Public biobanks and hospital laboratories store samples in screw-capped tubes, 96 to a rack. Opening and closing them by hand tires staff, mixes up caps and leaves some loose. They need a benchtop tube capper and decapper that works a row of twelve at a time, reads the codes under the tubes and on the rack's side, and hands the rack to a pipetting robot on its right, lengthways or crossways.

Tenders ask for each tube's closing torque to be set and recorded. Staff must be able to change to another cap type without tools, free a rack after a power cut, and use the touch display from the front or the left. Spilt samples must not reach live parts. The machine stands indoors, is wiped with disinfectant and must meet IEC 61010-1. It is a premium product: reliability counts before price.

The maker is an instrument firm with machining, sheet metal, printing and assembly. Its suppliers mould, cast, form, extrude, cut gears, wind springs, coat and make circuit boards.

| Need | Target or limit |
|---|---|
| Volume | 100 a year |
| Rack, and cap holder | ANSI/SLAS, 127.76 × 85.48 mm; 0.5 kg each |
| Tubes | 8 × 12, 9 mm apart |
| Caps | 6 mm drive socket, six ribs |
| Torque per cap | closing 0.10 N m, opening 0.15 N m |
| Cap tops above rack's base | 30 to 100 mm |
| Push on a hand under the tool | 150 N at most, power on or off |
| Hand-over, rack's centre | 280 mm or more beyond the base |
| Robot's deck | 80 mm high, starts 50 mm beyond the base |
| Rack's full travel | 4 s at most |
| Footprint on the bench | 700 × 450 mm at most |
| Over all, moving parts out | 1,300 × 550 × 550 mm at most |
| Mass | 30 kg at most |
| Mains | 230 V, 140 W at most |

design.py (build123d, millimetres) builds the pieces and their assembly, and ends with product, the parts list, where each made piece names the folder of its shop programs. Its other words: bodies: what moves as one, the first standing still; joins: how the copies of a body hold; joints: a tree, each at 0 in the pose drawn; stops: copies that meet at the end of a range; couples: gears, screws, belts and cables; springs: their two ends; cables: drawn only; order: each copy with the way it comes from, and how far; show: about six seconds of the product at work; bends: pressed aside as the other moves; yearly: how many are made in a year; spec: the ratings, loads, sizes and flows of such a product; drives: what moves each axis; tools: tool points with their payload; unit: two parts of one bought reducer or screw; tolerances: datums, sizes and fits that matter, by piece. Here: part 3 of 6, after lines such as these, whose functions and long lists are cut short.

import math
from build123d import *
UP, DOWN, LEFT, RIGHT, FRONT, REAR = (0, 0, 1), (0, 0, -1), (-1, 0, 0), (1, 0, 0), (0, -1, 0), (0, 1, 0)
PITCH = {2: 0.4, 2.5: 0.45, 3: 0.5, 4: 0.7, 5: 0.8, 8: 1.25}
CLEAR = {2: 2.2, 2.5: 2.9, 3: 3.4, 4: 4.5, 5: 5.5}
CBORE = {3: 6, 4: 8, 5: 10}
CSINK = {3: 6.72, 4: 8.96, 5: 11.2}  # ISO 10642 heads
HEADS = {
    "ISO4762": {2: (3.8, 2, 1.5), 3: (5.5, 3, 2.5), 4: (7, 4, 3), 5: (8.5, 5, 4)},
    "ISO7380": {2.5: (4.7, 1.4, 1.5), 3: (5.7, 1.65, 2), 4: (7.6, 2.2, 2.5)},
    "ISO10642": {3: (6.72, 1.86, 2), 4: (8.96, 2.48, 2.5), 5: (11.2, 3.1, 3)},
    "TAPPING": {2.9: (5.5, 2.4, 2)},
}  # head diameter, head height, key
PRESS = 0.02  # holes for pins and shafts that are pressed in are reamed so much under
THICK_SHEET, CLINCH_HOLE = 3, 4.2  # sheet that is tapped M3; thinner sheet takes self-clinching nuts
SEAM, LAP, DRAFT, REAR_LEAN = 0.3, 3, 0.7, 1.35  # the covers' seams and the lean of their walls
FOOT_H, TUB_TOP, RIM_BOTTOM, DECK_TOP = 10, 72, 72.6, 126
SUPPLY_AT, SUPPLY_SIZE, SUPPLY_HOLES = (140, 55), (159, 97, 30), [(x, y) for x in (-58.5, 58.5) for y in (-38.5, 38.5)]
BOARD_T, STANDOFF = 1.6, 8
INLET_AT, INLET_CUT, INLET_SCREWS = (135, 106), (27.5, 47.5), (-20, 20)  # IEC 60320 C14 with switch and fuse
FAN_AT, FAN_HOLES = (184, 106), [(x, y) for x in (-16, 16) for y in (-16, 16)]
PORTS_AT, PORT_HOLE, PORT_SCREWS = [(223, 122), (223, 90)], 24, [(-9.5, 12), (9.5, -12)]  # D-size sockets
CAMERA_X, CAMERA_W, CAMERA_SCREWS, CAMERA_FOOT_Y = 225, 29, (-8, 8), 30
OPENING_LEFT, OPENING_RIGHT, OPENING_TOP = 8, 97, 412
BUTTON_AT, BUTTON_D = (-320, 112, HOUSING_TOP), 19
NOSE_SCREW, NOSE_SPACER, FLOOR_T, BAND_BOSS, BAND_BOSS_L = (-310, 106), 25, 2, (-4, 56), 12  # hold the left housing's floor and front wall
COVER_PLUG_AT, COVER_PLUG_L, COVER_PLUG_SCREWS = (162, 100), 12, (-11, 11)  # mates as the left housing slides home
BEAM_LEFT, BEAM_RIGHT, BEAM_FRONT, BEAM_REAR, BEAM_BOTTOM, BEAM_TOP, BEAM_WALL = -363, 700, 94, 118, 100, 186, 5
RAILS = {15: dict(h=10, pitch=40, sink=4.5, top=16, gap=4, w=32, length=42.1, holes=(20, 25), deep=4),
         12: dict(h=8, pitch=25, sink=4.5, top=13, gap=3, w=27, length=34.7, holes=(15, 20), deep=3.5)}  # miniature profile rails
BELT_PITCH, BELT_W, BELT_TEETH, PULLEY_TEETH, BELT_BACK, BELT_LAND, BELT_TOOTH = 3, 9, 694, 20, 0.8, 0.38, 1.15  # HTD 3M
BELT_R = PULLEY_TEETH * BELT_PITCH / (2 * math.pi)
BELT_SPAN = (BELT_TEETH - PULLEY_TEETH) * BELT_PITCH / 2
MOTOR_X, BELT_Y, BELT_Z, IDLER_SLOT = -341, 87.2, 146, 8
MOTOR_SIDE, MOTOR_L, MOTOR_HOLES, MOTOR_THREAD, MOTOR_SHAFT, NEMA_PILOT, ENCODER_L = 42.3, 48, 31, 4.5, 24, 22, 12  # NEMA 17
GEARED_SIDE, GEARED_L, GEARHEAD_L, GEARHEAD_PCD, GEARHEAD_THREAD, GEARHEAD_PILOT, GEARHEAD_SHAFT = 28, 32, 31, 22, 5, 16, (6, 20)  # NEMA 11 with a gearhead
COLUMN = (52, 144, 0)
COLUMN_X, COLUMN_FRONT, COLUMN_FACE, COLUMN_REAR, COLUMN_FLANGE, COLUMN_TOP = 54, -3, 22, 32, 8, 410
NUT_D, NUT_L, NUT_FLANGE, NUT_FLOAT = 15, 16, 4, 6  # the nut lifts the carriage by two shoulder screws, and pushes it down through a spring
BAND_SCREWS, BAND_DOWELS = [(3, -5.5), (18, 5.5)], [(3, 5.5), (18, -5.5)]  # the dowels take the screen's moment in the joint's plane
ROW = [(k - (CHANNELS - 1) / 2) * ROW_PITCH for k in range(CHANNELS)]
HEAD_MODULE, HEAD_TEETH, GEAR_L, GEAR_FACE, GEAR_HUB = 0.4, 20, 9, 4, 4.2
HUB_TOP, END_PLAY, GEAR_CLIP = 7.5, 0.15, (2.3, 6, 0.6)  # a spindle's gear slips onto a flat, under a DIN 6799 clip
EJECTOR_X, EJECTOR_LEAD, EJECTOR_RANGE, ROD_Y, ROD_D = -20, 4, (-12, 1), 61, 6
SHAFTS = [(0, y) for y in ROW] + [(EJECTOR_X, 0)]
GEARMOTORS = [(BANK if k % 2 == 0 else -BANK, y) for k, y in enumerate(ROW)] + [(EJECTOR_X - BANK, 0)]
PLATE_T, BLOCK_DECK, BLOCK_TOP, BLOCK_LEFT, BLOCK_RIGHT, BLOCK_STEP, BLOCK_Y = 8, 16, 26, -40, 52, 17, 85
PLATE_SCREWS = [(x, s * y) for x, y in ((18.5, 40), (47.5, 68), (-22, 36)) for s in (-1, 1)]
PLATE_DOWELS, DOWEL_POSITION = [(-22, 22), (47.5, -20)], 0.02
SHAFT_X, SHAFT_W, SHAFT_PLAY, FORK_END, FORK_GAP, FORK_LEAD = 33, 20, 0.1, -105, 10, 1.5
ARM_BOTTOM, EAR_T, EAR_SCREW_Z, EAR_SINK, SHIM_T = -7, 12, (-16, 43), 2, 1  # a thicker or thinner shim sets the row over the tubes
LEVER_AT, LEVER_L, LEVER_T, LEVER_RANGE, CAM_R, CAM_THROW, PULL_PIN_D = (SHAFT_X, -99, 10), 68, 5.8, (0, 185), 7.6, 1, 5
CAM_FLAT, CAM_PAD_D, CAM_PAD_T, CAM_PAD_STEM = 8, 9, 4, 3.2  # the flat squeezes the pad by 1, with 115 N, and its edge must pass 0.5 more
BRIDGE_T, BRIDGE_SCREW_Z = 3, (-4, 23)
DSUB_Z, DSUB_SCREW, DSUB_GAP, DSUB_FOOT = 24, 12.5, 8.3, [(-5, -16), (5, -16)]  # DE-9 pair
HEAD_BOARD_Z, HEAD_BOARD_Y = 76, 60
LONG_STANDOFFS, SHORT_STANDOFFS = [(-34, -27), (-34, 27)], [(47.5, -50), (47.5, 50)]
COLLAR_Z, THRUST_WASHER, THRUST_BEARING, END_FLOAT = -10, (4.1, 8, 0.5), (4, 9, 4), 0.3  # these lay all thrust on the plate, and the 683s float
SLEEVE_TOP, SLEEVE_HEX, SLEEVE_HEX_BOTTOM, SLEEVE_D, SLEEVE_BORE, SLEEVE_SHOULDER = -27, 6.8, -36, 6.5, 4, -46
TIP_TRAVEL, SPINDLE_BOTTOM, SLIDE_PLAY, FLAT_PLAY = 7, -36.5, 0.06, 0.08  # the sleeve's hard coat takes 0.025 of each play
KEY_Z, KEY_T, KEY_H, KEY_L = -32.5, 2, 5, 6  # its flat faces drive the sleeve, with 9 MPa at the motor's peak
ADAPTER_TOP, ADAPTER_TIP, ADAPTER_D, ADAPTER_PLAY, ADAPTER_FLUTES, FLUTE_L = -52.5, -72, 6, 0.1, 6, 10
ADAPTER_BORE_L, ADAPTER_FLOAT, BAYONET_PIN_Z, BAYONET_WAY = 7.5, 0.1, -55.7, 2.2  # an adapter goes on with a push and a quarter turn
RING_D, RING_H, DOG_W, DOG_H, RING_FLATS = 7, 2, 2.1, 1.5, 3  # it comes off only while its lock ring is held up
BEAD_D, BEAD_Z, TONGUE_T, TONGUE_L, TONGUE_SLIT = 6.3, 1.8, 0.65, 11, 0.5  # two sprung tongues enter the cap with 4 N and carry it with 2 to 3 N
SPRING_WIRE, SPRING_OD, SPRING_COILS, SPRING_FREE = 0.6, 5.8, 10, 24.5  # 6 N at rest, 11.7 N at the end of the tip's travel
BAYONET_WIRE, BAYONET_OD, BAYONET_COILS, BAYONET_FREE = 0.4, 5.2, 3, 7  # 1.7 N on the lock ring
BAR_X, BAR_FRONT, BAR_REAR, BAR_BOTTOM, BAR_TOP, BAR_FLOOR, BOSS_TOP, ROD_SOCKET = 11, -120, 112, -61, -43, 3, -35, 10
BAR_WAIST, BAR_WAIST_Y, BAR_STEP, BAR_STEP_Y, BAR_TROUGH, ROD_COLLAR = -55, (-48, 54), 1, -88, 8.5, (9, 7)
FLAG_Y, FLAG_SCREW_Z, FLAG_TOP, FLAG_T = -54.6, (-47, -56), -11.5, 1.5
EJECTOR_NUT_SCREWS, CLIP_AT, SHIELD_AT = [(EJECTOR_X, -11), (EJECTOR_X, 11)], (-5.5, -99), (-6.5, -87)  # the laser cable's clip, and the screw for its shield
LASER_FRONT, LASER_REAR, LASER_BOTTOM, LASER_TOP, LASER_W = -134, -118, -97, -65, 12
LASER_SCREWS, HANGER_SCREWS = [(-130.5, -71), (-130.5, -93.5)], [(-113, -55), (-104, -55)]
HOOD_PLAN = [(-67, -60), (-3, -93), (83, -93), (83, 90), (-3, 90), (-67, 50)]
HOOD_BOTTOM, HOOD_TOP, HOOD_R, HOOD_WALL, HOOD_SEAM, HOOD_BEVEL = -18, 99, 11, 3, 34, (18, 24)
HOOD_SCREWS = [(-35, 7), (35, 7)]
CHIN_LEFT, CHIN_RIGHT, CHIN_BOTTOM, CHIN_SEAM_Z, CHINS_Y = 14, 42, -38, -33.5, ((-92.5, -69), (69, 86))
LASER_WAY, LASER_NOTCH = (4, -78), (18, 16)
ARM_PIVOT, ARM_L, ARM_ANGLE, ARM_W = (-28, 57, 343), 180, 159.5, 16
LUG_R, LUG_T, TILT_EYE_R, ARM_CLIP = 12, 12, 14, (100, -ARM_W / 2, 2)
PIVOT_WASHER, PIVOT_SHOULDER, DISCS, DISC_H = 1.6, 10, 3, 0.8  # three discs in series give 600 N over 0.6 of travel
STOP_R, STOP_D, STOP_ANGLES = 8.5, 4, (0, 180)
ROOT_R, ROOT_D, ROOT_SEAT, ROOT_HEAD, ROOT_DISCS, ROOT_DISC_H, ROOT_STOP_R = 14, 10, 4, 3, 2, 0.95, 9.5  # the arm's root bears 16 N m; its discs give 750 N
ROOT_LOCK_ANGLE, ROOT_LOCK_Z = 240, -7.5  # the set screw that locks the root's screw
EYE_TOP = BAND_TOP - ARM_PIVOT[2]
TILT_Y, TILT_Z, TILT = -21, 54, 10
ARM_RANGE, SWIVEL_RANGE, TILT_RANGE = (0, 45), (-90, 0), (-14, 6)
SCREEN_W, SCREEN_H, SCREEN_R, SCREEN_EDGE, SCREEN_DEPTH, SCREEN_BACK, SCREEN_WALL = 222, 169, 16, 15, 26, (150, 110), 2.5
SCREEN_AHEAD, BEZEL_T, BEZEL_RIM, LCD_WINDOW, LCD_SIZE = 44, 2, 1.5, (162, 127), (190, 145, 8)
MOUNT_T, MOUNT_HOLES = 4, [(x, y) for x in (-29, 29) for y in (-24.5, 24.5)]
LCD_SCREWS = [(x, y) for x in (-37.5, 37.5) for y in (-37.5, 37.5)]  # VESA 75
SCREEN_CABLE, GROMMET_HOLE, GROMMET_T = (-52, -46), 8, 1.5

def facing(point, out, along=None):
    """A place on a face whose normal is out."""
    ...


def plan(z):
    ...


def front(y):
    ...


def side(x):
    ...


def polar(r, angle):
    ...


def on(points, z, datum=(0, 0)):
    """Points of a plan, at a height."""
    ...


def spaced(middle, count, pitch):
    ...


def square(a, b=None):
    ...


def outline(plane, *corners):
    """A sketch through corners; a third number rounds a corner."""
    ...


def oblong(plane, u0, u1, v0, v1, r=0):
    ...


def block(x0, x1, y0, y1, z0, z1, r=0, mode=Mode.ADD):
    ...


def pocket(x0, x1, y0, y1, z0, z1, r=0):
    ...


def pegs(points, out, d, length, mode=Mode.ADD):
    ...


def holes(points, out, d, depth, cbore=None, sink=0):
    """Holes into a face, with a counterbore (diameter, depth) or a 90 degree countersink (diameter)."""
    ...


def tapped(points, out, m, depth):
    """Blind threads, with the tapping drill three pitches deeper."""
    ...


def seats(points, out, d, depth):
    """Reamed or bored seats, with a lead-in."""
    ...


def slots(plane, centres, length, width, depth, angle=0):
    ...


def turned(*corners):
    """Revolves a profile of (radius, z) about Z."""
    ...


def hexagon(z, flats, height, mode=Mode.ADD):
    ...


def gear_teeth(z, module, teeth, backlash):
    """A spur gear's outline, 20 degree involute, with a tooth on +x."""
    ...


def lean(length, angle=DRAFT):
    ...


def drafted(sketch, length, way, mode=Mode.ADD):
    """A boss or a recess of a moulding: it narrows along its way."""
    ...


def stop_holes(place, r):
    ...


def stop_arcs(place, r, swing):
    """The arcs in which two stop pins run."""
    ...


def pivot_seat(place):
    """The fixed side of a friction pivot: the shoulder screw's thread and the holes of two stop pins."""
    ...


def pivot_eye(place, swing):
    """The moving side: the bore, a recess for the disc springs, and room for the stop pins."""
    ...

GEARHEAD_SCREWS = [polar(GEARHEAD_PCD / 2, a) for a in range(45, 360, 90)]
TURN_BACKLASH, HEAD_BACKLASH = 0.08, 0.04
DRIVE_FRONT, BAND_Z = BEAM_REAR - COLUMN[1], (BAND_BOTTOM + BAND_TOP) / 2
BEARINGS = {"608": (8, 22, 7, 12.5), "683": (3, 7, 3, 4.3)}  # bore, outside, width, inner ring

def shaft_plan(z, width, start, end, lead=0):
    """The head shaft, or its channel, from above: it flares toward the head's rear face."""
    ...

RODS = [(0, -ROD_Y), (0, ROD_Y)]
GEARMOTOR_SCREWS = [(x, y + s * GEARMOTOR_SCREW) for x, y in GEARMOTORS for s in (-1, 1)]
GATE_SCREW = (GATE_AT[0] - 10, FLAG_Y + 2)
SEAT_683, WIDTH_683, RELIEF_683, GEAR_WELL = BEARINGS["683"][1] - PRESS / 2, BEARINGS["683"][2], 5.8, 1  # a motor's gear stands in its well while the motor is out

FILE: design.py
def head_plan(z):
    return outline(plan(z), (BLOCK_LEFT, -44, 4), (-22, -60, 4), (-12, -70, 4), (BLOCK_STEP, -70, 6), (BLOCK_STEP, -BLOCK_Y, 2), (BLOCK_RIGHT, -BLOCK_Y, 2),
                   (BLOCK_RIGHT, BLOCK_Y, 2), (BLOCK_STEP, BLOCK_Y, 2), (BLOCK_STEP, 70, 6), (-12, 70, 4), (-22, 60, 4), (BLOCK_LEFT, 44, 4))


def make_head_plate():
    with BuildPart() as plate:
        extrude(head_plan(0), PLATE_T, dir=DOWN)
        seats(on(SHAFTS, 0), UP, SEAT_683, WIDTH_683)
        holes(on(SHAFTS, 0), UP, 4.3, PLATE_T, cbore=(RELIEF_683, WIDTH_683 + 0.5))
        seats(on(GEARMOTORS, 0), UP, SEAT_683, GEAR_WELL + WIDTH_683)
        holes(on(GEARMOTORS, 0), UP, RELIEF_683, GEAR_WELL + WIDTH_683 + 0.5)
        holes(on(GEARMOTOR_SCREWS, 0), UP, 4.2, PLATE_T)  # the screws of the motors and of the ejector's nut go in through these
        holes(on(EJECTOR_NUT_SCREWS, 0), UP, CBORE[3], PLATE_T)
        seats(on(RODS, -PLATE_T), DOWN, 8, PLATE_T)
        seats(on(PLATE_DOWELS, 0), UP, 5 - PRESS, PLATE_T)
        holes(on(PLATE_SCREWS, -PLATE_T), DOWN, CLEAR[4], PLATE_T)
        holes(on([GATE_SCREW], -PLATE_T), DOWN, 2, PLATE_T)
        tapped([(SHAFT_X, -BLOCK_Y, BRIDGE_SCREW_Z[0])], FRONT, 3, 6)
    return plate.part


def make_head_block():
    deck = BLOCK_DECK - GEAR_L
    with BuildPart() as body:
        extrude(head_plan(0), BLOCK_TOP, dir=UP)
        pocket(BLOCK_LEFT - 1, BLOCK_STEP, -BLOCK_Y, BLOCK_Y, BLOCK_DECK, BLOCK_TOP)
        extrude(shaft_plan(0, SHAFT_W, -BLOCK_Y, BLOCK_Y), SHAFT_W, dir=UP, mode=Mode.SUBTRACT)
        extrude(outline(Plane.XY, (-14, -67, 8), (14, -67, 8), (14, 67, 8), (-14, 67, 8), (-14, 15, 3), (-36, 15, 6), (-36, -15, 6), (-14, -15, 3)), GEAR_L, dir=UP, mode=Mode.SUBTRACT)
        seats(on(SHAFTS, GEAR_L), DOWN, SEAT_683, WIDTH_683)
        holes(on(SHAFTS, GEAR_L), DOWN, RELIEF_683, WIDTH_683 + 0.5)
        holes(on(EJECTOR_NUT_SCREWS, BLOCK_DECK), UP, CBORE[3], deck)
        holes(on(GEARMOTORS, BLOCK_DECK), UP, 4.5, deck, cbore=(6, 2.2))
        holes(on(GEARMOTOR_SCREWS, BLOCK_DECK), UP, CLEAR[2], deck)
        seats(on(RODS, BLOCK_DECK), UP, 8, deck)
        seats(on(PLATE_DOWELS, 0), DOWN, 5.02, 8)
        tapped(on(PLATE_SCREWS, 0), DOWN, 4, 9)
        tapped(on(LONG_STANDOFFS, BLOCK_DECK) + on(SHORT_STANDOFFS, BLOCK_TOP), UP, 3, 7)
        holes([(SHAFT_X + x, BLOCK_Y + y, BLOCK_TOP) for x, y in DSUB_FOOT], UP, 3, BLOCK_TOP - SHAFT_W)
        tapped([(SHAFT_X, -BLOCK_Y, BRIDGE_SCREW_Z[1])], FRONT, 3, 6)
        tapped([(BLOCK_LEFT, y, z) for y, z in HOOD_SCREWS], LEFT, 3, 6.5)
        tapped([(BLOCK_RIGHT, y, z) for y, z in HOOD_SCREWS], RIGHT, 3, 5.8)  # short of the shaft's channel
    return body.part


def make_cam_bridge():
    half = FORK_GAP / 2 - 0.3
    with BuildPart() as bridge:
        extrude(oblong(front(0), -half, half, -PLATE_T, BLOCK_TOP + 1, 1), BRIDGE_T, dir=FRONT)
        holes([(0, 0, z) for z in BRIDGE_SCREW_Z], REAR, CLEAR[3], BRIDGE_T)
        holes([(0, 0, LEVER_AT[2])], REAR, CAM_PAD_STEM, BRIDGE_T)
    return bridge.part


GEAR_TEETH_Z, GEAR_END, GEAR_CLIP_Z = (GEAR_L - GEAR_FACE) / 2, GEAR_L - END_FLOAT, HUB_TOP + END_PLAY
D_BORE, D_FLAT, GEAR_COLLAR = 3.04, 1, 6.6  # on the gearmotors' shafts and the spindles: 3 across, 2.5 over the flat


def d_bore(z0, z1):
    with BuildSketch(plan(z0)) as bore:
        Circle(D_BORE / 2)
        with Locations((D_FLAT + 1.02, 0)):
            Rectangle(2, D_BORE, mode=Mode.SUBTRACT)
    extrude(bore.sketch, z1 - z0, mode=Mode.SUBTRACT)


def make_head_gear():
    """Stands on the lower bearing; its spindle hangs on it by a clip."""
    with BuildPart() as gear:
        extrude(gear_teeth(GEAR_TEETH_Z, HEAD_MODULE, HEAD_TEETH, HEAD_BACKLASH), GEAR_FACE, dir=UP)
        pegs([(0, 0, 0)], UP, GEAR_HUB, HUB_TOP)
        d_bore(0, HUB_TOP)
    return gear.part


def make_motor_gear():
    """Its motor's shaft slips through it into a bearing in the plate."""
    hub, collar, low = GEAR_HUB / 2, GEAR_COLLAR / 2, END_FLOAT - GEAR_WELL
    with BuildPart() as gear:
        extrude(gear_teeth(GEAR_TEETH_Z, HEAD_MODULE, HEAD_TEETH, HEAD_BACKLASH), GEAR_FACE, dir=UP)
        turned((0, -GEAR_WELL), (hub, -GEAR_WELL), (hub, low), (collar, low), (collar, GEAR_END), (0, GEAR_END))
        d_bore(-GEAR_WELL, GEAR_END)
    return gear.part


SPINDLE_R, JOURNAL_D, COLLAR_TOP = (THRUST_BEARING[0] - 0.03) / 2, BEARINGS["683"][0], -PLATE_T - THRUST_WASHER[2]  # the journal is ground to h5, a push fit
JOURNAL_BOTTOM, JOURNAL_TOP, SLIP_D = -WIDTH_683 - END_FLOAT, GEAR_L + WIDTH_683, JOURNAL_D - 0.02  # above its clip it slips into its bearing
GEAR_GROOVE, SHANK_R = (GEAR_CLIP_Z - 0.05, GEAR_CLIP_Z + GEAR_CLIP[2]), (SLEEVE_BORE - SLIDE_PLAY) / 2

def journalled(*below):
    """A spindle or the ejector's screw, from its lower part as (radius, z): the journal has a flat for the gear and a groove for its clip."""
    j, slip, groove, (low, high) = JOURNAL_D / 2, SLIP_D / 2, GEAR_CLIP[0] / 2, GEAR_GROOVE
    turned(*below, (SPINDLE_R, JOURNAL_BOTTOM), (j, JOURNAL_BOTTOM), (j, low), (groove, low), (groove, high), (slip, high), (slip, JOURNAL_TOP - 0.5), (slip - 0.3, JOURNAL_TOP), (0, JOURNAL_TOP))
    pocket(D_FLAT, JOURNAL_D, -JOURNAL_D, JOURNAL_D, -END_FLOAT, JOURNAL_TOP)


def make_spindle():
    r = SHANK_R
    with BuildPart() as spindle:
        journalled((0, SPINDLE_BOTTOM), (r - 0.3, SPINDLE_BOTTOM), (r, SPINDLE_BOTTOM + 0.3), (r, COLLAR_Z), (3, COLLAR_Z), (3, COLLAR_TOP), (SPINDLE_R, COLLAR_TOP))
        slots(side(0), [(0, KEY_Z)], KEY_H - PRESS, KEY_T - PRESS, SLEEVE_BORE, 90)
    return spindle.part


def make_drive_key():
    with BuildPart() as key:
        with BuildSketch():
            SlotOverall(KEY_H, KEY_T)
        extrude(amount=KEY_L / 2, both=True)
    return key.part


def make_spindle_spring():
    return make_ring(SPRING_OD - 2 * SPRING_WIRE, SPRING_OD, COLLAR_Z - SLEEVE_TOP)


RING_TOP = ADAPTER_TOP + RING_H


def make_bayonet_spring():
    return make_ring(BAYONET_OD - 2 * BAYONET_WIRE, BAYONET_OD, SLEEVE_SHOULDER - RING_TOP)


SLEEVE_BORE_L, SLEEVE_BOTTOM = SLEEVE_TOP - SPINDLE_BOTTOM + TIP_TRAVEL + 0.5, ADAPTER_TOP - ADAPTER_BORE_L + ADAPTER_FLOAT


def make_sleeve():
    """Slides on the spindle; the key in its slot turns it and keeps it on. Its spigot has flats for the lock ring, and its end takes the adapter's push."""
    r, spigot, flat = SLEEVE_D / 2, SHANK_R, (RING_FLATS - FLAT_PLAY) / 2
    with BuildPart() as sleeve:
        turned((0, SLEEVE_BOTTOM), (spigot - 0.3, SLEEVE_BOTTOM), (spigot, SLEEVE_BOTTOM + 1), (spigot, SLEEVE_SHOULDER), (r, SLEEVE_SHOULDER), (r, SLEEVE_TOP), (0, SLEEVE_TOP))
        hexagon(SLEEVE_HEX_BOTTOM, SLEEVE_HEX, SLEEVE_TOP - SLEEVE_HEX_BOTTOM)
        holes([(0, 0, SLEEVE_TOP)], UP, SLEEVE_BORE, SLEEVE_BORE_L)
        slots(side(0), [(0, KEY_Z - TIP_TRAVEL / 2)], TIP_TRAVEL + KEY_H + FLAT_PLAY, KEY_T + FLAT_PLAY, SLEEVE_HEX, 90)
        for s in (-1, 1):
            pocket(*sorted((s * flat, s * r)), -r, r, SLEEVE_BOTTOM, SLEEVE_SHOULDER)
        holes([(r, 0, BAYONET_PIN_Z)], RIGHT, 2 - PRESS, SLEEVE_D)
    return sleeve.part


def make_lock_ring():
    """Slides on the spigot's flats; its two dogs drop into the adapter's ways in, so that no push or torque can turn the bayonet back."""
    low, height = ADAPTER_TOP - DOG_H, RING_H + DOG_H
    with BuildPart() as ring:
        pegs([(0, 0, low)], UP, RING_D, height)
        for s in (-1, 1):
            pocket(*sorted((s * DOG_W / 2, s * RING_D)), -RING_D, RING_D, low, ADAPTER_TOP)
        with BuildSketch(plan(low)):
            Circle(SLEEVE_BORE / 2)
            Rectangle(RING_FLATS, RING_D, mode=Mode.INTERSECT)
        extrude(amount=height, mode=Mode.SUBTRACT)
    return ring.part


ADAPTER_R, BAYONET_WAY_Z = (ADAPTER_D - ADAPTER_PLAY) / 2, BAYONET_PIN_Z - (BAYONET_WAY - 2) / 2
FLUTES, SLIT_X = [polar(ADAPTER_D / 2 + 0.3, (k + 0.5) * 360 / ADAPTER_FLUTES) for k in range(ADAPTER_FLUTES)], ADAPTER_R - TONGUE_T


def make_adapter():
    r, bead, tip, half = ADAPTER_R, BEAD_D / 2, ADAPTER_TIP, BAYONET_WAY / 2
    with BuildPart() as adapter:
        turned((0, tip), (r - 0.5, tip), (r, tip + 0.6), (bead, tip + BEAD_Z), (bead, tip + 2), (r, tip + 3), (r, ADAPTER_TOP), (0, ADAPTER_TOP))
        with BuildSketch(plan(tip)):  # the flutes take the ribs in the cap's socket; the bead stays on the two tongues only
            Circle(BEAD_D)
            Rectangle(2 * BEAD_D, 2 * FLUTES[0][1], mode=Mode.SUBTRACT)
            Circle(r, mode=Mode.SUBTRACT)
            with Locations(*FLUTES):
                Circle(1)
        extrude(amount=FLUTE_L, mode=Mode.SUBTRACT)
        for s in (-1, 1):
            pocket(*sorted((s * SLIT_X, s * (SLIT_X - TONGUE_SLIT))), -r, r, tip, tip + TONGUE_L)
        # the bayonet: a way in along y, and a quarter turn to a closed end along x, into which the opening of a cap drives the pin
        holes([(0, 0, ADAPTER_TOP)], UP, SLEEVE_BORE, ADAPTER_BORE_L)
        slots(front(0), [(0, ADAPTER_TOP)], 2 * (ADAPTER_TOP - BAYONET_WAY_Z) + BAYONET_WAY, BAYONET_WAY, ADAPTER_D, 90)
        for s in (-1, 1):
            pocket(*sorted((0, s * r)), *sorted((0, -s * r)), BAYONET_WAY_Z - half, BAYONET_WAY_Z + half)
        holes([(ADAPTER_D / 2, 0, BAYONET_WAY_Z)], RIGHT, BAYONET_WAY, ADAPTER_D)
    return adapter.part


CLIP_T, CLIP_GROOVE = 0.7, 5  # DIN 6799
CLIPS_Z = (-PLATE_T - EJECTOR_RANGE[1] - CLIP_T, BLOCK_DECK - EJECTOR_RANGE[0])
ROD_BOTTOM, ROD_TOP, ROD_GROUND = BAR_TOP - ROD_SOCKET, CLIPS_Z[1] + 3, ROD_D - 0.05


def make_guide_rod():
    r, groove = ROD_GROUND / 2, CLIP_GROOVE / 2
    with BuildPart() as rod:
        grooves = [p for z in CLIPS_Z for p in ((r, z - 0.05), (groove, z - 0.05), (groove, z + CLIP_T + 0.05), (r, z + CLIP_T + 0.05))]
        turned((0, ROD_BOTTOM), (r - 0.3, ROD_BOTTOM), (r, ROD_BOTTOM + 0.3), *grooves, (r, ROD_TOP - 0.5), (r - 0.5, ROD_TOP), (0, ROD_TOP))
        tapped([(0, 0, ROD_BOTTOM)], DOWN, 3, 8)
    return rod.part


HANGER_X, HANGER_TOP = LASER_W / 2, BAR_BOTTOM + 11


def make_ejector_bar():
    """Its floor pushes the caps off the adapters."""
    web, neck, (collar, rise) = -BAR_TROUGH / 2 - 0.75, -BAR_X - 3.5, ROD_COLLAR
    with BuildPart() as bar:
        block(-BAR_X, BAR_X, BAR_FRONT, BAR_REAR, BAR_BOTTOM, BAR_TOP, 1)
        extrude(outline(plan(BAR_BOTTOM), (-BAR_X, BAR_FRONT, 1), (BAR_X, BAR_FRONT, 1), (BAR_X, BAR_STEP_Y), (-BAR_X, BAR_STEP_Y)), BAR_STEP, dir=DOWN)
        pocket(-BAR_X, BAR_X, *BAR_WAIST_Y, BAR_WAIST, BAR_TOP)
        slots(plan(BAR_TOP), [(0, 0)], ROW[-1] - ROW[0] + BAR_TROUGH, BAR_TROUGH, BAR_TOP - BAR_BOTTOM - BAR_FLOOR, 90)
        pegs(on(RODS, BAR_TOP), UP, collar, rise)
        # the nut's shelf on its pillar
        block(-BAR_X, web, -8, 8, BAR_WAIST, BOSS_TOP)
        extrude(outline(plan(BAR_TOP), (EJECTOR_X - 9, -16, 8), (neck, -16, 3), (neck, -8, 3.2), (-BAR_X, -8), (-BAR_X, 8), (neck, 8, 3.2), (neck, 16, 3), (EJECTOR_X - 9, 16, 8)),
                BOSS_TOP - BAR_TOP, dir=UP)
        seats([(EJECTOR_X, 0, BOSS_TOP)], UP, 10, BOSS_TOP - BAR_TOP)
        holes(on(EJECTOR_NUT_SCREWS, BOSS_TOP), UP, 3, BOSS_TOP - BAR_TOP)
        pocket(HANGER_X, 2 * BAR_X, 2 * BAR_FRONT, HANGER_SCREWS[1][0] + 9, BAR_BOTTOM - BAR_STEP, HANGER_TOP + 0.5, 3.5)  # takes the laser's hanger
        holes([(0, y, BAR_BOTTOM) for y in ROW], DOWN, ADAPTER_D + 0.8, BAR_FLOOR)
        seats(on(RODS, BAR_TOP + rise), UP, ROD_D, ROD_SOCKET + rise)
        holes(on(RODS, BAR_BOTTOM), DOWN, CLEAR[3], BAR_TOP - BAR_BOTTOM - ROD_SOCKET, cbore=(CBORE[3], 3.2))
        tapped(on([CLIP_AT], BAR_TOP), UP, 4, 7)
        tapped(on([SHIELD_AT], BAR_TOP), UP, 3, 6.5)
        tapped([(-BAR_X, FLAG_Y, z) for z in FLAG_SCREW_Z], LEFT, 3, 5.5)
        tapped([(HANGER_X, y, z) for y, z in HANGER_SCREWS], RIGHT, 3, 6.5)
        holes([(HANGER_X, *HANGER_SCREWS[0])], RIGHT, 3 - PITCH[3], HANGER_X + BAR_X)
    return bar.part


def make_home_flag():
    with BuildPart() as flag:
        extrude(outline(side(0), (-4, BAR_BOTTOM + 1, 1), (4, BAR_BOTTOM + 1, 1), (4, BAR_TOP), (2, BAR_TOP + 4), (2, FLAG_TOP), (-2, FLAG_TOP), (-2, BAR_TOP + 4), (-4, BAR_TOP)), FLAG_T, dir=LEFT)
        holes([(0, 0, z) for z in FLAG_SCREW_Z], RIGHT, CLEAR[3], FLAG_T)
    return flag.part


def make_laser_hanger():
    y0, y1, top, bottom = LASER_FRONT - 1, HANGER_SCREWS[1][0] + 5, HANGER_TOP, LASER_BOTTOM - 1
    with BuildPart() as hanger:
        extrude(outline(side(0), (y0, top, 1), (y1, top, 1), (y1, BAR_BOTTOM, 1), (LASER_REAR - 2, BAR_BOTTOM, 2), (LASER_REAR - 2, bottom, 1), (y0, bottom, 1)), THICK_SHEET, dir=RIGHT)
        holes([(0, y, z) for y, z in HANGER_SCREWS], LEFT, CLEAR[3], THICK_SHEET)
        holes([(0, y, z) for y, z in LASER_SCREWS], LEFT, 3, THICK_SHEET)
    return hanger.part


def make_head_board():
    with BuildPart() as board:
        block(BLOCK_LEFT, BLOCK_RIGHT, -HEAD_BOARD_Y, HEAD_BOARD_Y, 0, BOARD_T, 4)
        holes(on(LONG_STANDOFFS + SHORT_STANDOFFS, BOARD_T), UP, 3.2, BOARD_T)
    return board.part


HOOD_LEFT, HOOD_RIGHT, HOOD_FRONT, HOOD_REAR = HOOD_PLAN[0][0], HOOD_PLAN[2][0], HOOD_PLAN[2][1], HOOD_PLAN[3][1]


def hood_form(way, inset):
    """The half of the hood that lies left (-1) or right (1) of its seam, with a chin at its front and at its rear."""
    def inward(x):
        return lean(way * (x - HOOD_SEAM))

    start, end = HOOD_SEAM - way * 15, HOOD_LEFT if way < 0 else HOOD_RIGHT
    corners = [(x, y) for x, y in HOOD_PLAN[3:] + HOOD_PLAN[:3] if way * (x - HOOD_SEAM) > 0]
    corners = [(start, HOOD_REAR), *corners, (start, HOOD_FRONT)]
    profile = [(start, HOOD_BOTTOM + inward(start)), (end, HOOD_BOTTOM + inward(end)), (end, HOOD_TOP - inward(end)), (start, HOOD_TOP - inward(start))]
    if way > 0:
        profile[2:3] = [(end, HOOD_TOP - HOOD_BEVEL[1]), (end - HOOD_BEVEL[0], HOOD_TOP - inward(end - HOOD_BEVEL[0]))]
    with BuildPart() as form:
        extrude(outline(plan(0), *[(x, y - inward(x) * math.copysign(1, y)) for x, y in corners]), 2 * HOOD_TOP, both=True)
        extrude(outline(front(0), *profile), 100, both=True, mode=Mode.INTERSECT)
        if inset:
            offset(amount=-inset, kind=Kind.INTERSECTION)
        fillet(form.edges(), HOOD_R - inset)
        for y0, y1 in CHINS_Y:
            chin = outline(side(HOOD_SEAM), (y0 + inset, HOOD_BOTTOM + 7), (y0 + inset, CHIN_BOTTOM + inset, 4 - inset), (y1 - inset, CHIN_BOTTOM + inset, 4 - inset), (y1 - inset, HOOD_BOTTOM + 7))
            drafted(chin, abs((CHIN_LEFT if way < 0 else CHIN_RIGHT) - HOOD_SEAM) - inset, (way, 0, 0))
        split(bisect_by=side(HOOD_SEAM + way * SEAM / 2), keep=Keep.TOP if way > 0 else Keep.BOTTOM)
    return form.part


def hood_wells(way, wall=0):
    """The screws' wells, down to the head block; with a wall, their outsides."""
    face, end = (BLOCK_LEFT, HOOD_LEFT) if way < 0 else (BLOCK_RIGHT, HOOD_RIGHT)
    floor, r = face + way * (HOOD_WALL if not wall else 0), 4 + wall
    with BuildPart() as wells:
        with Locations(*[facing((floor, y, z), (way, 0, 0)) for y, z in HOOD_SCREWS]):
            Cone(r, r + lean(abs(end - floor)), abs(end - floor) - wall / 2, align=(Align.CENTER, Align.CENTER, Align.MIN))
    return wells.part


def hood_half(way):
    out, edge = (way, 0, 0), abs(SHAFT_X + way * (SHAFT_W / 2 + 1) - HOOD_SEAM)
    with BuildPart() as hood:
        add(hood_form(way, 0))
        add(hood_form(way, HOOD_WALL), mode=Mode.SUBTRACT)
        add(hood_wells(way, 2.2))
        add(hood_wells(way), mode=Mode.SUBTRACT)
        holes([((BLOCK_LEFT if way < 0 else BLOCK_RIGHT) + way * HOOD_WALL, y, z) for y, z in HOOD_SCREWS], out, 3.8, HOOD_WALL)
        drafted(oblong(side(HOOD_SEAM), HOOD_FRONT - 1, HOOD_FRONT + 5, -2, SHAFT_W + 2), edge, out, Mode.SUBTRACT)  # the fork
        drafted(oblong(side(HOOD_SEAM), HOOD_REAR - 5, HOOD_REAR + 1, ARM_BOTTOM - 1, BLOCK_TOP + DSUB_Z + 19), edge + 1.5, out, Mode.SUBTRACT)  # the shaft's seat and its plug
        with BuildSketch(plan(CHIN_SEAM_Z)):  # the seam round the front chin
            add(oblong(Plane.XY, CHIN_LEFT - 1, CHIN_RIGHT + 1, CHINS_Y[0][0] - 1, CHINS_Y[0][1] + 1))
            offset(amount=-1.7, mode=Mode.SUBTRACT)
        extrude(amount=0.6, mode=Mode.SUBTRACT)
        if way < 0:  # spindles, rods and screw
            drafted(oblong(side(HOOD_SEAM), -68, 68, HOOD_BOTTOM - 1, HOOD_BOTTOM + HOOD_WALL + 3), HOOD_SEAM - EJECTOR_X + 6, out, Mode.SUBTRACT)
    return hood.part


def make_left_hood():
    with BuildPart() as hood:
        add(hood_half(-1))
        (x, y), (length, width) = LASER_WAY, LASER_NOTCH
        pocket(x - length / 2, x + length / 2, y - width / 2, y + width / 2, HOOD_BOTTOM, HOOD_BOTTOM + 8, 3)
    return hood.part


def make_right_hood():
    with BuildPart() as hood:
        add(hood_half(1))
    return hood.part


# ================================================================ screen
BAND_LEG = COLUMN[0] - COLUMN_X - ARM_PIVOT[0]  # the column's left face, from the arm's pivot
BAND_HOLES, BAND_PINS = ([(COLUMN[1] + y - ARM_PIVOT[1], BAND_Z + z - ARM_PIVOT[2]) for y, z in points] for points in (BAND_SCREWS, BAND_DOWELS))
ROOT_LOCK, ROOT_LOCK_WAY = (*polar(ROOT_R, ROOT_LOCK_ANGLE), ROOT_LOCK_Z), (*polar(1, ROOT_LOCK_ANGLE), 0)
TILT_PIVOT = facing((0, TILT_Y, TILT_Z), RIGHT, FRONT)


BAND_BOSS_SCREW, ROOT_SHOULDER = (BAND_BOSS[0] - ARM_PIVOT[0], BAND_BOSS[1] - ARM_PIVOT[1], 3 - LUG_T), EYE_TOP - ROOT_HEAD


def make_screen_bracket():
    left, right, step, end = BAND_LEG - 8, OPENING_LEFT - 2 - ARM_PIVOT[0], BAND_HOLES[0][0] - 12, BAND_HOLES[1][0] + 6
    with BuildPart() as bracket:
        with BuildSketch(plan(-LUG_T)):
            Circle(ROOT_R)
            add(outline(Plane.XY, (0, -ROOT_R), (ROOT_R + 1, -LUG_R), (right, -LUG_R, 2), (right, step, 2), (BAND_LEG, step - 2, 3.5), (BAND_LEG, end, 1), (left, end, 1),
                        (left, ROOT_R, 3.5), (0, ROOT_R)))
        extrude(amount=LUG_T + EYE_TOP)
        pocket(-ROOT_R, ROOT_R + 1, -ROOT_R, ROOT_R + 1, 0, EYE_TOP)
        seats([(0, 0, 0)], UP, ROOT_D, ROOT_SEAT)  # the shoulder stands in this seat, so that its thread isn't bent
        holes([(0, 0, 0)], UP, 8, LUG_T)
        stop_holes(Location(), ROOT_STOP_R)
        holes([ROOT_LOCK], ROOT_LOCK_WAY, 4, ROOT_R)
        holes([(left, y, z) for y, z in BAND_HOLES], LEFT, CLEAR[4], 8, cbore=(CBORE[4], 4))
        seats([(BAND_LEG, y, z) for y, z in BAND_PINS], RIGHT, 5.02, 8)
        holes([(*BAND_BOSS_SCREW[:2], EYE_TOP)], UP, CLEAR[3], LUG_T + EYE_TOP, cbore=(6.5, EYE_TOP - BAND_BOSS_SCREW[2]))  # under the cap
    return bracket.part


def make_root_washer():
    """The stop pins keep it from turning."""
    with BuildPart() as washer:
        add(make_ring(ROOT_D + 0.4, 2 * ROOT_R, PIVOT_WASHER))
        holes(on([polar(ROOT_STOP_R, a) for a in STOP_ANGLES], 0), DOWN, STOP_D + 0.4, PIVOT_WASHER)
    return washer.part


ARM_END = polar(ARM_L, ARM_ANGLE)


def make_screen_arm():
    """Half-lapped at both ends: above the bracket, below the post."""
    with BuildPart() as arm:
        with BuildSketch(plan(-LUG_T)) as shape:
            Rectangle(ARM_L, ARM_W, align=(Align.MIN, Align.CENTER))
            Circle(ROOT_R)
            with Locations((ARM_L, 0)):
                Circle(LUG_R)
            fillet([v for v in shape.vertices() if abs(v.Y) > 1], 6)
        extrude(amount=LUG_T + EYE_TOP)
        pocket(-ROOT_R, ROOT_R + 2, -ROOT_R, ROOT_R, -LUG_T, PIVOT_WASHER)
        pocket(ARM_L - 22, ARM_L + LUG_R, -LUG_R, LUG_R, 0, EYE_TOP)
        holes([(0, 0, EYE_TOP)], UP, ROOT_D, EYE_TOP, cbore=(20.5, ROOT_HEAD + ROOT_DISCS * ROOT_DISC_H))
        stop_arcs(Rot(0, 0, -ARM_ANGLE), ROOT_STOP_R, ARM_RANGE)
        pivot_seat(Pos(ARM_L, 0) * Rot(0, 0, -ARM_ANGLE))
        tapped([ARM_CLIP], FRONT, 4, 7)
    return arm.part


def make_screen_post():
    y0, y1 = TILT_Y - ARM_W / 2, TILT_Y + ARM_W / 2
    with BuildPart() as post:
        pegs([(0, 0, PIVOT_WASHER)], UP, 2 * LUG_R, EYE_TOP - PIVOT_WASHER)
        block(-LUG_R, LUG_R, y0, 0, PIVOT_WASHER, EYE_TOP)
        with BuildSketch(side(-LUG_T)) as upright:
            add(outline(Plane.XY, (y0, EYE_TOP - 1), (y1 + 5, EYE_TOP - 1), (y1 + 5, EYE_TOP), (y1, EYE_TOP, 3.5), (y1, TILT_Z), (y0, TILT_Z)))
            with Locations((TILT_Y, TILT_Z)):
                Circle(LUG_R)
            fillet([v for v in upright.vertices() if TILT_Z - LUG_R < v.Y < TILT_Z - 1], 6)
        extrude(amount=LUG_T)
        pivot_eye(Location(), SWIVEL_RANGE)
        pivot_seat(TILT_PIVOT)
    return post.part


# The screen's own datum is the middle of its glass: x to the right, y up, z toward the user.
MOUNT_PIVOT = facing((0, 0, -SCREEN_AHEAD), RIGHT, (0, *polar(1, 90 + TILT)))


def make_screen_mount():
    x, y = LCD_SCREWS[-1][0] + 5, LCD_SCREWS[-1][1] + 5
    with BuildPart() as mount:
        block(-x, x, -y, y, -SCREEN_DEPTH - MOUNT_T, -SCREEN_DEPTH, 4)
        block(PIVOT_WASHER, EYE_TOP, -TILT_EYE_R, TILT_EYE_R, -SCREEN_AHEAD, -SCREEN_DEPTH)
        pegs([(PIVOT_WASHER, 0, -SCREEN_AHEAD)], RIGHT, 2 * TILT_EYE_R, EYE_TOP - PIVOT_WASHER)
        holes(on(MOUNT_HOLES, -SCREEN_DEPTH), UP, 3, MOUNT_T)
        holes(on(LCD_SCREWS, -SCREEN_DEPTH), UP, CLEAR[3], MOUNT_T)
        pivot_eye(MOUNT_PIVOT, TILT_RANGE)
    return mount.part


def screen_plan(z, inset, size=(SCREEN_W, SCREEN_H)):
    x, y = size[0] / 2 - inset, size[1] / 2 - inset
    return oblong(plan(z), -x, x, -y, y, SCREEN_R - inset)


def screen_form():
    with BuildPart() as form:
        loft([screen_plan(0, 0).face(), screen_plan(-SCREEN_EDGE, lean(SCREEN_EDGE)).face(), screen_plan(-SCREEN_DEPTH, 0, SCREEN_BACK).face()], ruled=True)
        fillet([e for e in form.edges() if abs(e.center().Z + SCREEN_EDGE) < 0.1], 4)
    return form.part


def make_screen_shell():
    w, rim, behind, down = SCREEN_WALL, SCREEN_WALL + 1, -BEZEL_T - LCD_SIZE[2], (Align.CENTER, Align.CENTER, Align.MAX)
    with BuildPart() as hollow:
        loft([screen_plan(0, rim).face(), screen_plan(1.7 - SCREEN_EDGE, rim + lean(SCREEN_EDGE)).face(), screen_plan(w - SCREEN_DEPTH, 0.5, SCREEN_BACK).face()], ruled=True)
        with Locations(*on(LCD_SCREWS, behind)):  # the panel is screwed onto these bosses
            Cone(3.9, 3.6, SCREEN_DEPTH + behind, align=down, mode=Mode.SUBTRACT)
    with BuildPart() as shell:
        add(screen_form())
        add(hollow.part, mode=Mode.SUBTRACT)
        extrude(screen_plan(0, BEZEL_RIM), BEZEL_T, dir=DOWN, mode=Mode.SUBTRACT)
        holes(on(MOUNT_HOLES, -SCREEN_DEPTH), DOWN, 3.6, w)
        with Locations(*on(LCD_SCREWS, behind)):
            Cone(1.75, 1.95, SCREEN_DEPTH + behind, align=down, mode=Mode.SUBTRACT)
        holes(on([SCREEN_CABLE], w - SCREEN_DEPTH), UP, GROMMET_HOLE, w, cbore=(GROMMET_HOLE + 5, w - GROMMET_T))
        slots(plan(-SCREEN_DEPTH), [(x, y) for x in spaced(0, 4, 18) for y in (-48, 48)], 14, 4, w + 1)  # vents
    return shell.part


def make_screen_bezel():
    with BuildPart() as bezel:
        extrude(screen_plan(0, BEZEL_RIM + 0.2), BEZEL_T, dir=DOWN)
        pocket(-LCD_WINDOW[0] / 2, LCD_WINDOW[0] / 2, -LCD_WINDOW[1] / 2, LCD_WINDOW[1] / 2, -BEZEL_T, 0)
    return bezel.part


# ================================================================ bought parts
def screw_size(name):
    """Thread and length of a screw such as 'ISO4762 M3x10'."""
    return tuple(float(n) for n in name.split()[1].lstrip("M").split("x"))


def make_screw(name):
    standard, (d, length) = name.split()[0], screw_size(name)
    if standard == "ISO4026":
        head, k, key = d, 0, d / 2
    else:
        head, k, key = HEADS[standard][d]
    r, h, tip = d / 2, head / 2, 0.12 * d
    shank = [(0, -length), (0.1 * d, -length), (r, 0.8 * d - length)] if standard == "TAPPING" else [(0, -length), (r - tip, -length), (r, tip - length)]
    top = 0 if standard == "ISO10642" else k
    with BuildPart() as screw:
        turned(*shank, *{"ISO4762": [(r, 0), (h, 0), (h, k - 0.3), (h - 0.3, k)], "ISO4026": [(r, 0)], "ISO10642": [(r, -k), (h, 0)],
                         "ISO7380": [(r, 0), (h, 0), (h, 0.15 * k), (0.8 * h, 0.65 * k), (0.45 * h, k)], "TAPPING": [(r, 0), (h, 0), (h, 0.55 * k), (0.65 * h, k)]}[standard], (0, top))
        hexagon(top, key, -0.4 * d, Mode.SUBTRACT)
    return screw.part


def make_ring(bore, outside, height):
    with BuildPart() as ring:
        turned((bore / 2, 0), (outside / 2, 0), (outside / 2, height), (bore / 2, height))
    return ring.part


def make_nut(d, flats, height):
    with BuildPart() as nut:
        hexagon(0, flats, height)
        holes([(0, 0, height)], UP, d, height)
    return nut.part


def make_dowel(d, length):
    r, c = d / 2, d / 10
    with BuildPart() as dowel:
        turned((0, 0), (r - c, 0), (r, c), (r, length - c), (r - c, length), (0, length))
    return dowel.part


def make_dot(d, t):
    with BuildPart() as dot:
        pegs([(0, 0, 0)], UP, d, t)
    return dot.part


def make_inner_ring(number):
    bore, _, width, inner = BEARINGS[number]
    return make_ring(bore, inner, width)


def make_outer_ring(number):
    _, outside, width, inner = BEARINGS[number]
    return make_ring(inner + 0.1, outside, width)


def make_e_clip(groove, outside, t):
    flank = [(0, 0.41 * groove), (0.3 * groove, 0.41 * groove), (outside / 2 + 0.5, 0.64 * groove)]
    with BuildPart() as clip:
        add(make_ring(groove, outside, t))
        extrude(outline(Plane.XY, *[(x, -y) for x, y in flank], *flank[::-1]), t, dir=UP, mode=Mode.SUBTRACT)
    return clip.part


def make_standoff(length, m=3):
    with BuildPart() as standoff:
        hexagon(0, HEADS["ISO4762"][m][0], length)
        pegs([(0, 0, 0)], DOWN, m, 2 * m)
        holes([(0, 0, length)], UP, m, min(6, length - 2))
    return standoff.part


def make_clinch_nut():
    with BuildPart() as nut:
        turned((1.5, -0.9), (CLINCH_HOLE / 2, -0.9), (CLINCH_HOLE / 2, 0), (3.15, 0), (3.15, 1.5), (1.5, 1.5))
    return nut.part


def make_grommet():
    bore, groove, flange, lip = 2.5, GROMMET_HOLE / 2, GROMMET_HOLE / 2 + 2, 1.8
    with BuildPart() as grommet:
        turned((bore, lip), (flange, lip, 0.6), (flange, 0), (groove, 0), (groove, -GROMMET_T), (flange, -GROMMET_T), (flange, -GROMMET_T - lip, 0.6), (bore, -GROMMET_T - lip))
    return grommet.part


def make_cam_pad():
    stem = CAM_PAD_STEM / 2
    with BuildPart() as pad:
        turned((0, CAM_PAD_T), (CAM_PAD_D / 2, CAM_PAD_T, 0.5), (CAM_PAD_D / 2, 0), (stem, 0), (stem, -BRIDGE_T), (stem + 0.6, -BRIDGE_T), (1, -BRIDGE_T - 2), (0, -BRIDGE_T - 2))
    return pad.part


def make_shoulder_screw():
    with BuildPart() as screw:
        turned((0, -9.5), (2, -9.5), (2.5, -9), (2.5, -2.4), (1.93, -2.4), (1.93, 0), (2.98, 0), (2.98, PIVOT_SHOULDER), (5, PIVOT_SHOULDER),
               (5, PIVOT_SHOULDER + 4.1), (4.6, PIVOT_SHOULDER + 4.5), (0, PIVOT_SHOULDER + 4.5))
        hexagon(PIVOT_SHOULDER + 4.5, 3, -2.4, Mode.SUBTRACT)
    return screw.part


def make_nut_screw():
    shoulder = NUT_FLOAT + NUT_FLANGE
    with BuildPart() as screw:
        turned((0, -7), (1.2, -7), (1.5, -6.7), (1.5, -1.5), (1.1, -1.5), (1.1, 0), (2, 0), (2, shoulder), (3.5, shoulder), (3.5, shoulder + 2.7), (3.2, shoulder + 3), (0, shoulder + 3))
        hexagon(shoulder + 3, 2, -1.5, Mode.SUBTRACT)
    return screw.part


def make_root_screw():
    r, neck, top = ROOT_D / 2 - 0.02, -ROOT_SEAT - 2, ROOT_SHOULDER + ROOT_HEAD
    with BuildPart() as screw:
        turned((0, -LUG_T), (3.3, -LUG_T), (4, 0.7 - LUG_T), (4, neck), (3.2, neck), (3.2, -ROOT_SEAT), (r, -ROOT_SEAT), (r, ROOT_SHOULDER), (8, ROOT_SHOULDER),
               (8, top - 0.4), (7.6, top), (0, top))
        hexagon(top, 5, -3, Mode.SUBTRACT)
    return screw.part


def make_disc_spring(outside, bore, t, fitted):
    with BuildPart() as disc:
        turned((outside / 2, 0), (outside / 2, t), (bore / 2, fitted), (bore / 2, fitted - t))
    return disc.part


FOOT_SEAT = 2.8


def make_rubber_foot():
    with BuildPart() as foot:
        turned((2.15, 0), (10, 0), (8.5, FOOT_H, 1), (4.5, FOOT_H), (4.5, FOOT_SEAT), (5.3, FOOT_SEAT), (5.3, FOOT_SEAT - 1), (2.15, FOOT_SEAT - 1))
    return foot.part


def make_foot_washer():
    with BuildPart() as washer:
        turned((2.15, FOOT_SEAT - 1), (5.3, FOOT_SEAT - 1), (5.3, FOOT_SEAT), (2.15, FOOT_SEAT))
    return washer.part


def make_pane(length, width, t, r=0):
    with BuildPart() as pane:
        block(-length / 2, length / 2, -width / 2, width / 2, -t, 0, r)
    return pane.part


TERMINALS = {name: (71, y, 18) for name, y in zip(("L", "N", "PE", "0V", "0V'", "24V", "24V'"), spaced(12, 7, -9.5))}
TERMINAL_D = 6.5


def make_supply():
    (x, y), h = (SUPPLY_SIZE[0] / 2, SUPPLY_SIZE[1] / 2), SUPPLY_SIZE[2]
    with BuildPart() as supply:
        block(-x, x - 17, -y, y, 0, h)
        block(-x, x, -y, y, 0, 1.5)
        block(x - 17, x - 2, -22, 46, 0, 17)
        pegs([(u, v, 17) for u, v, _ in TERMINALS.values()], UP, TERMINAL_D, 2)
        holes([(u, v, h) for u in spaced(-8.5, 8, 16) for v in spaced(0, 5, 16)], UP, 6, 1)
        holes(on(SUPPLY_HOLES, 0), DOWN, 3, 3)
    return supply.part


def make_terminal_cover():
    """Clips over the supply's terminals; the wires enter from its end."""
    x = SUPPLY_SIZE[0] / 2
    with BuildPart() as cover:
        block(x - 17, x, -23.5, 47.5, 1.5, 23)
        pocket(x - 17, x - 1, -22.5, 46.5, 1.5, 22)
        holes([(x, y, z) for _, y, z in TERMINALS.values()], RIGHT, 5.5, 1)
    return cover.part


INLET_BODY, INLET_PINS, INLET_TABS = (INLET_CUT[0] / 2 - 0.2, INLET_CUT[1] / 2 - 0.2), [(-7, -15.5), (7, -15.5), (0, -11.5)], 32


def make_inlet_boot():
    (w, h), end = INLET_BODY, -INLET_TABS - 6
    with BuildPart() as boot:
        block(-w - 1, w + 1, -h - 1, h + 1, end - 1, -THICK_SHEET, 3)
        pocket(PRESS - w, w - PRESS, PRESS - h, h - PRESS, end, -THICK_SHEET, 2)
        holes(on(INLET_PINS, end), UP, 3, 1)
    return boot.part


def make_mains_inlet():
    w, h = INLET_BODY
    with BuildPart() as inlet:
        extrude(outline(Plane.XY, (-15.5, -25.7, 2), (15.5, -25.7, 2), (15.5, -9), (25, -4, 2), (25, 4, 2), (15.5, 9), (15.5, 25.7, 2), (-15.5, 25.7, 2), (-15.5, 9), (-25, 4, 2), (-25, -4, 2), (-15.5, -9)), 3, dir=UP)
        block(-w, w, -h, h, -24, 0, 2)
        extrude(outline(plan(3), (-12, -21.5), (12, -21.5), (12, -10), (7.5, -5.5), (-7.5, -5.5), (-12, -10)), 16, dir=DOWN, mode=Mode.SUBTRACT)
        for x, y in INLET_PINS:
            block(x - 1, x + 1, y - 2, y + 2, -INLET_TABS, 0)  # pin, and its tab behind
        block(-11, 11, -3.5, 4, 3, 3.6)  # fuse drawer
        extrude(outline(front(14), (-8, 3), (8, 3), (8, 5.5), (0, 4), (-8, 4)), 5, both=True)  # rocker
        holes([(x, 0, 3) for x in INLET_SCREWS], UP, CLEAR[3], 3, sink=CSINK[3])
    return inlet.part


def make_port(width, height):
    with BuildPart() as port:
        block(-13, 13, -15.5, 15.5, 0, 2, 3)
        pegs([(0, 0, 0)], DOWN, PORT_HOLE - 0.4, 26)
        pocket(-width / 2, width / 2, -height / 2, height / 2, -12, 2)
        holes(on(PORT_SCREWS, 2), UP, CLEAR[3], 2)
    return port.part


def make_fan_frame():
    with BuildPart() as frame:
        block(-20, 20, -20, 20, 0, 10, 3)
        holes([(0, 0, 10)], UP, 38, 10)
        block(-19.5, 19.5, -1.2, 1.2, 0, 1.5)
        block(-1.2, 1.2, -19.5, 19.5, 0, 1.5)
        pegs([(0, 0, 0)], UP, 20, 1.5)
        pegs([(0, 0, 0)], UP, 6, 7)
        holes(on(FAN_HOLES, 10), UP, CLEAR[3], 10)
    return frame.part


def make_fan_rotor():
    with BuildPart() as rotor:
        turned((3.05, 1.6), (10, 1.6), (10, 9.4), (0, 9.4), (0, 7.1), (3.05, 7.1))
        with PolarLocations(13.6, 7):
            with Locations(Pos(0, 0, 5.5) * Rot(35, 0, 0)):
                Box(9, 9, 0.8)
    return rotor.part


LUG_SHEET, SPRING_WASHER = 0.8, 0.9


def make_ring_terminal():
    with BuildPart() as terminal:
        add(make_ring(4.3, 8, LUG_SHEET))
        block(3, 8, -2, 2, 0, LUG_SHEET)
        pegs([(7, 0, 2.2)], RIGHT, 4.4, 10)
    return terminal.part

def make_camera():
    half = CAMERA_W / 2
    with BuildPart() as camera:
        block(-15, 15, -half, half, -half, half)
        pegs([(-15, 0, 0)], LEFT, 28, 32)
        holes([(-47, 0, 0)], LEFT, 22, 2)
        holes([(x, half, 0) for x in CAMERA_SCREWS], REAR, 3, 5)
    return camera.part


def make_push_button():
    with BuildPart() as button:
        turned((0, -30), (8.5, -30), (8.5, -16), (BUTTON_D / 2, -16), (BUTTON_D / 2, 0), (11, 0), (11, 0.8), (9.5, 2), (7.4, 2), (7.4, 1), (7.2, 1), (7.2, 2.3), (0, 2.3))
        for x in (-4.75, 4.75):
            block(x - 0.3, x + 0.3, -1.4, 1.4, -36, -30)
    return button.part


def make_cover_connector(plug):
    """Datum: the face that it is screwed to."""
    with BuildPart() as connector:
        block(-5, 5, -14.5, 14.5, 0, 2, 2)
        block(-5, 5, -7, 7, 0, COVER_PLUG_L)
        if plug:
            extrude(oblong(plan(COVER_PLUG_L), -3.6, 3.6, -5.6, 5.6), 7, dir=UP, taper=12)
        else:
            pocket(-3.8, 3.8, -5.8, 5.8, COVER_PLUG_L - 7.5, COVER_PLUG_L)
        holes([(0, y, 2) for y in COVER_PLUG_SCREWS], UP, CLEAR[3], 2)
    return connector.part


def make_led():
    with BuildPart() as led:
        turned((0, 0), (2.9, 0), (2.9, 1), (2.5, 1), (2.5, 8.6, 2.4), (0, 8.6))
        for x in (-1.27, 1.27):
            block(x - 0.25, x + 0.25, -0.25, 0.25, -4, 0)
    return led.part


def make_rail(size, length, count):
    rail = RAILS[size]
    w, h, groove = size / 2, rail["h"], rail["gap"] + 1.5
    half = [(w, 0), (w, groove), (w - 1.2, groove + 1.2), (w, groove + 2.4), (w, h)]
    with BuildPart() as part:
        extrude(outline(side(0), *half, *[(-y, z) for y, z in half[::-1]]), length / 2, both=True)
        holes([(x, 0, h) for x in spaced(0, count, rail["pitch"])], UP, 3.5, h, cbore=(6, rail["sink"]))
    return part.part


def make_rail_block(size):
    rail = RAILS[size]
    w, h, groove = size / 2 + 0.04, rail["h"] + 0.1, rail["gap"] + 1.5
    half = [(w, 0), (w, groove), (w - 1.2, groove + 1.2), (w, groove + 2.4), (w, h)]
    with BuildPart() as part:
        block(-rail["length"] / 2, rail["length"] / 2, -rail["w"] / 2, rail["w"] / 2, rail["gap"], rail["top"])
        extrude(outline(side(0), *half, *[(-y, z) for y, z in half[::-1]]), rail["length"], both=True, mode=Mode.SUBTRACT)
        holes(on(square(*rail["holes"]), rail["top"]), UP, 3, rail["deep"])
    return part.part


def make_stepper():
    half = MOTOR_SIDE / 2
    with BuildPart() as stepper:
        block(-half, half, -half, half, -MOTOR_L, 0)
        chamfer(stepper.edges().filter_by(Axis.Z), 3.4)
        pegs([(0, 0, 0)], UP, NEMA_PILOT - 0.04, 2)
        pegs([(0, 0, -MOTOR_L)], DOWN, MOTOR_SIDE - 4, ENCODER_L)
        holes([(0, 0, 2)], UP, 5.06, MOTOR_L)
        pegs([(0, 0, -20)], UP, 14.2, 8.2, Mode.SUBTRACT)  # room for the rotor
        holes(on(square(MOTOR_HOLES), 0), UP, 3, MOTOR_THREAD)
    return stepper.part


def make_geared_stepper():
    half, length = GEARED_SIDE / 2, GEARHEAD_L + GEARED_L
    with BuildPart() as stepper:
        block(-half, half, -half, half, -length, -GEARHEAD_L)
        chamfer(stepper.edges().filter_by(Axis.Z), 2.2)
        pegs([(0, 0, 0)], DOWN, GEARED_SIDE - 0.2, GEARHEAD_L)
        pegs([(0, 0, 0)], UP, GEARHEAD_PILOT - 0.04, 2)
        pegs([(0, 0, -length)], DOWN, GEARED_SIDE - 4, ENCODER_L)
        holes([(0, 0, 2)], UP, GEARHEAD_SHAFT[0] + 0.06, GEARHEAD_L)
        pegs([(0, 0, -20)], UP, 14.2, 8.2, Mode.SUBTRACT)  # room for the planet carrier
        holes(on(GEARHEAD_SCREWS, 0), UP, 3, GEARHEAD_THREAD)
    return stepper.part


def make_stepper_shaft(d, reach, inside):
    r = d / 2
    with BuildPart() as shaft:
        turned((0, 2.1 - inside), (r, 2.1 - inside), (r, -19.9), (7, -19.9), (7, -11.9), (r, -11.9), (r, reach), (0, reach))
        pocket(r - 0.5, r + 1, -r, r, reach - 15, reach)
    return shaft.part


PULLEY_FACE, PULLEY_FLANGE, PULLEY_HUB = 10.3, 1.2, 7.5
PULLEY_HALF = PULLEY_FACE / 2 + PULLEY_FLANGE
PULLEY_SCREW_Z = PULLEY_HALF + PULLEY_HUB / 2


def make_pulley(bore=5, hub=PULLEY_HUB):
    """Datum: the middle of its teeth."""
    r = BELT_R - BELT_LAND
    with BuildPart() as pulley:
        with BuildSketch(plan(-PULLEY_FACE / 2)):
            Circle(r)
            with PolarLocations(r, PULLEY_TEETH, 180 / PULLEY_TEETH):
                Polygon((0.2, 1.1), (-1.28, 0.55), (-1.28, -0.55), (0.2, -1.1), align=None, mode=Mode.SUBTRACT)
        extrude(amount=PULLEY_FACE)
        pegs([(0, 0, PULLEY_FACE / 2), (0, 0, -PULLEY_HALF)], UP, 23, PULLEY_FLANGE)
        if hub:
            pegs([(0, 0, PULLEY_HALF)], UP, 14, hub)
            holes([(7, 0, PULLEY_SCREW_Z)], RIGHT, 3, 7)
        holes([(0, 0, 20)], UP, bore, 40)
    return pulley.part


IDLER_FOOT = BEAM_FRONT - BELT_Y


def make_idler_wheel():
    with BuildPart() as wheel:
        add(make_pulley(8.06, 0))
        pegs([(0, 0, -2.1)], UP, 12.2, 4.2, Mode.SUBTRACT)
    return wheel.part


def make_idler_hub():
    with BuildPart() as hub:
        turned((2.55, -IDLER_FOOT), (4, -IDLER_FOOT), (4, -2), (6, -2), (6, 2), (4, 2), (4, IDLER_FOOT), (2.55, IDLER_FOOT))
    return hub.part


def make_belt():
    def point(s, h):  # s along the pitch line from the top of the motor's pulley, h outside it
        wrap = math.pi * BELT_R
        if s > BELT_SPAN + wrap:
            x, y = point(s - BELT_SPAN - wrap, h)
            return BELT_SPAN - x, -y
        if s < BELT_SPAN:
            return s, BELT_R + h
        x, y = polar(BELT_R + h, 90 - math.degrees((s - BELT_SPAN) / BELT_R))
        return BELT_SPAN + x, y

    tooth = ((-1, -BELT_LAND), (-0.5, -BELT_LAND - BELT_TOOTH), (0.5, -BELT_LAND - BELT_TOOTH), (1, -BELT_LAND))
    inside = Wire.make_polygon([(*point((k + 0.5) * BELT_PITCH + u, h), -BELT_W / 2) for k in range(BELT_TEETH) for u, h in tooth])
    with BuildSketch(plan(-BELT_W / 2)) as back:
        SlotCenterPoint((BELT_SPAN / 2, 0), (0, 0), 2 * (BELT_R + BELT_BACK))
    with BuildPart() as belt:
        extrude(Face(back.sketch.face().outer_wire(), [inside]), BELT_W, dir=UP)
    return belt.part
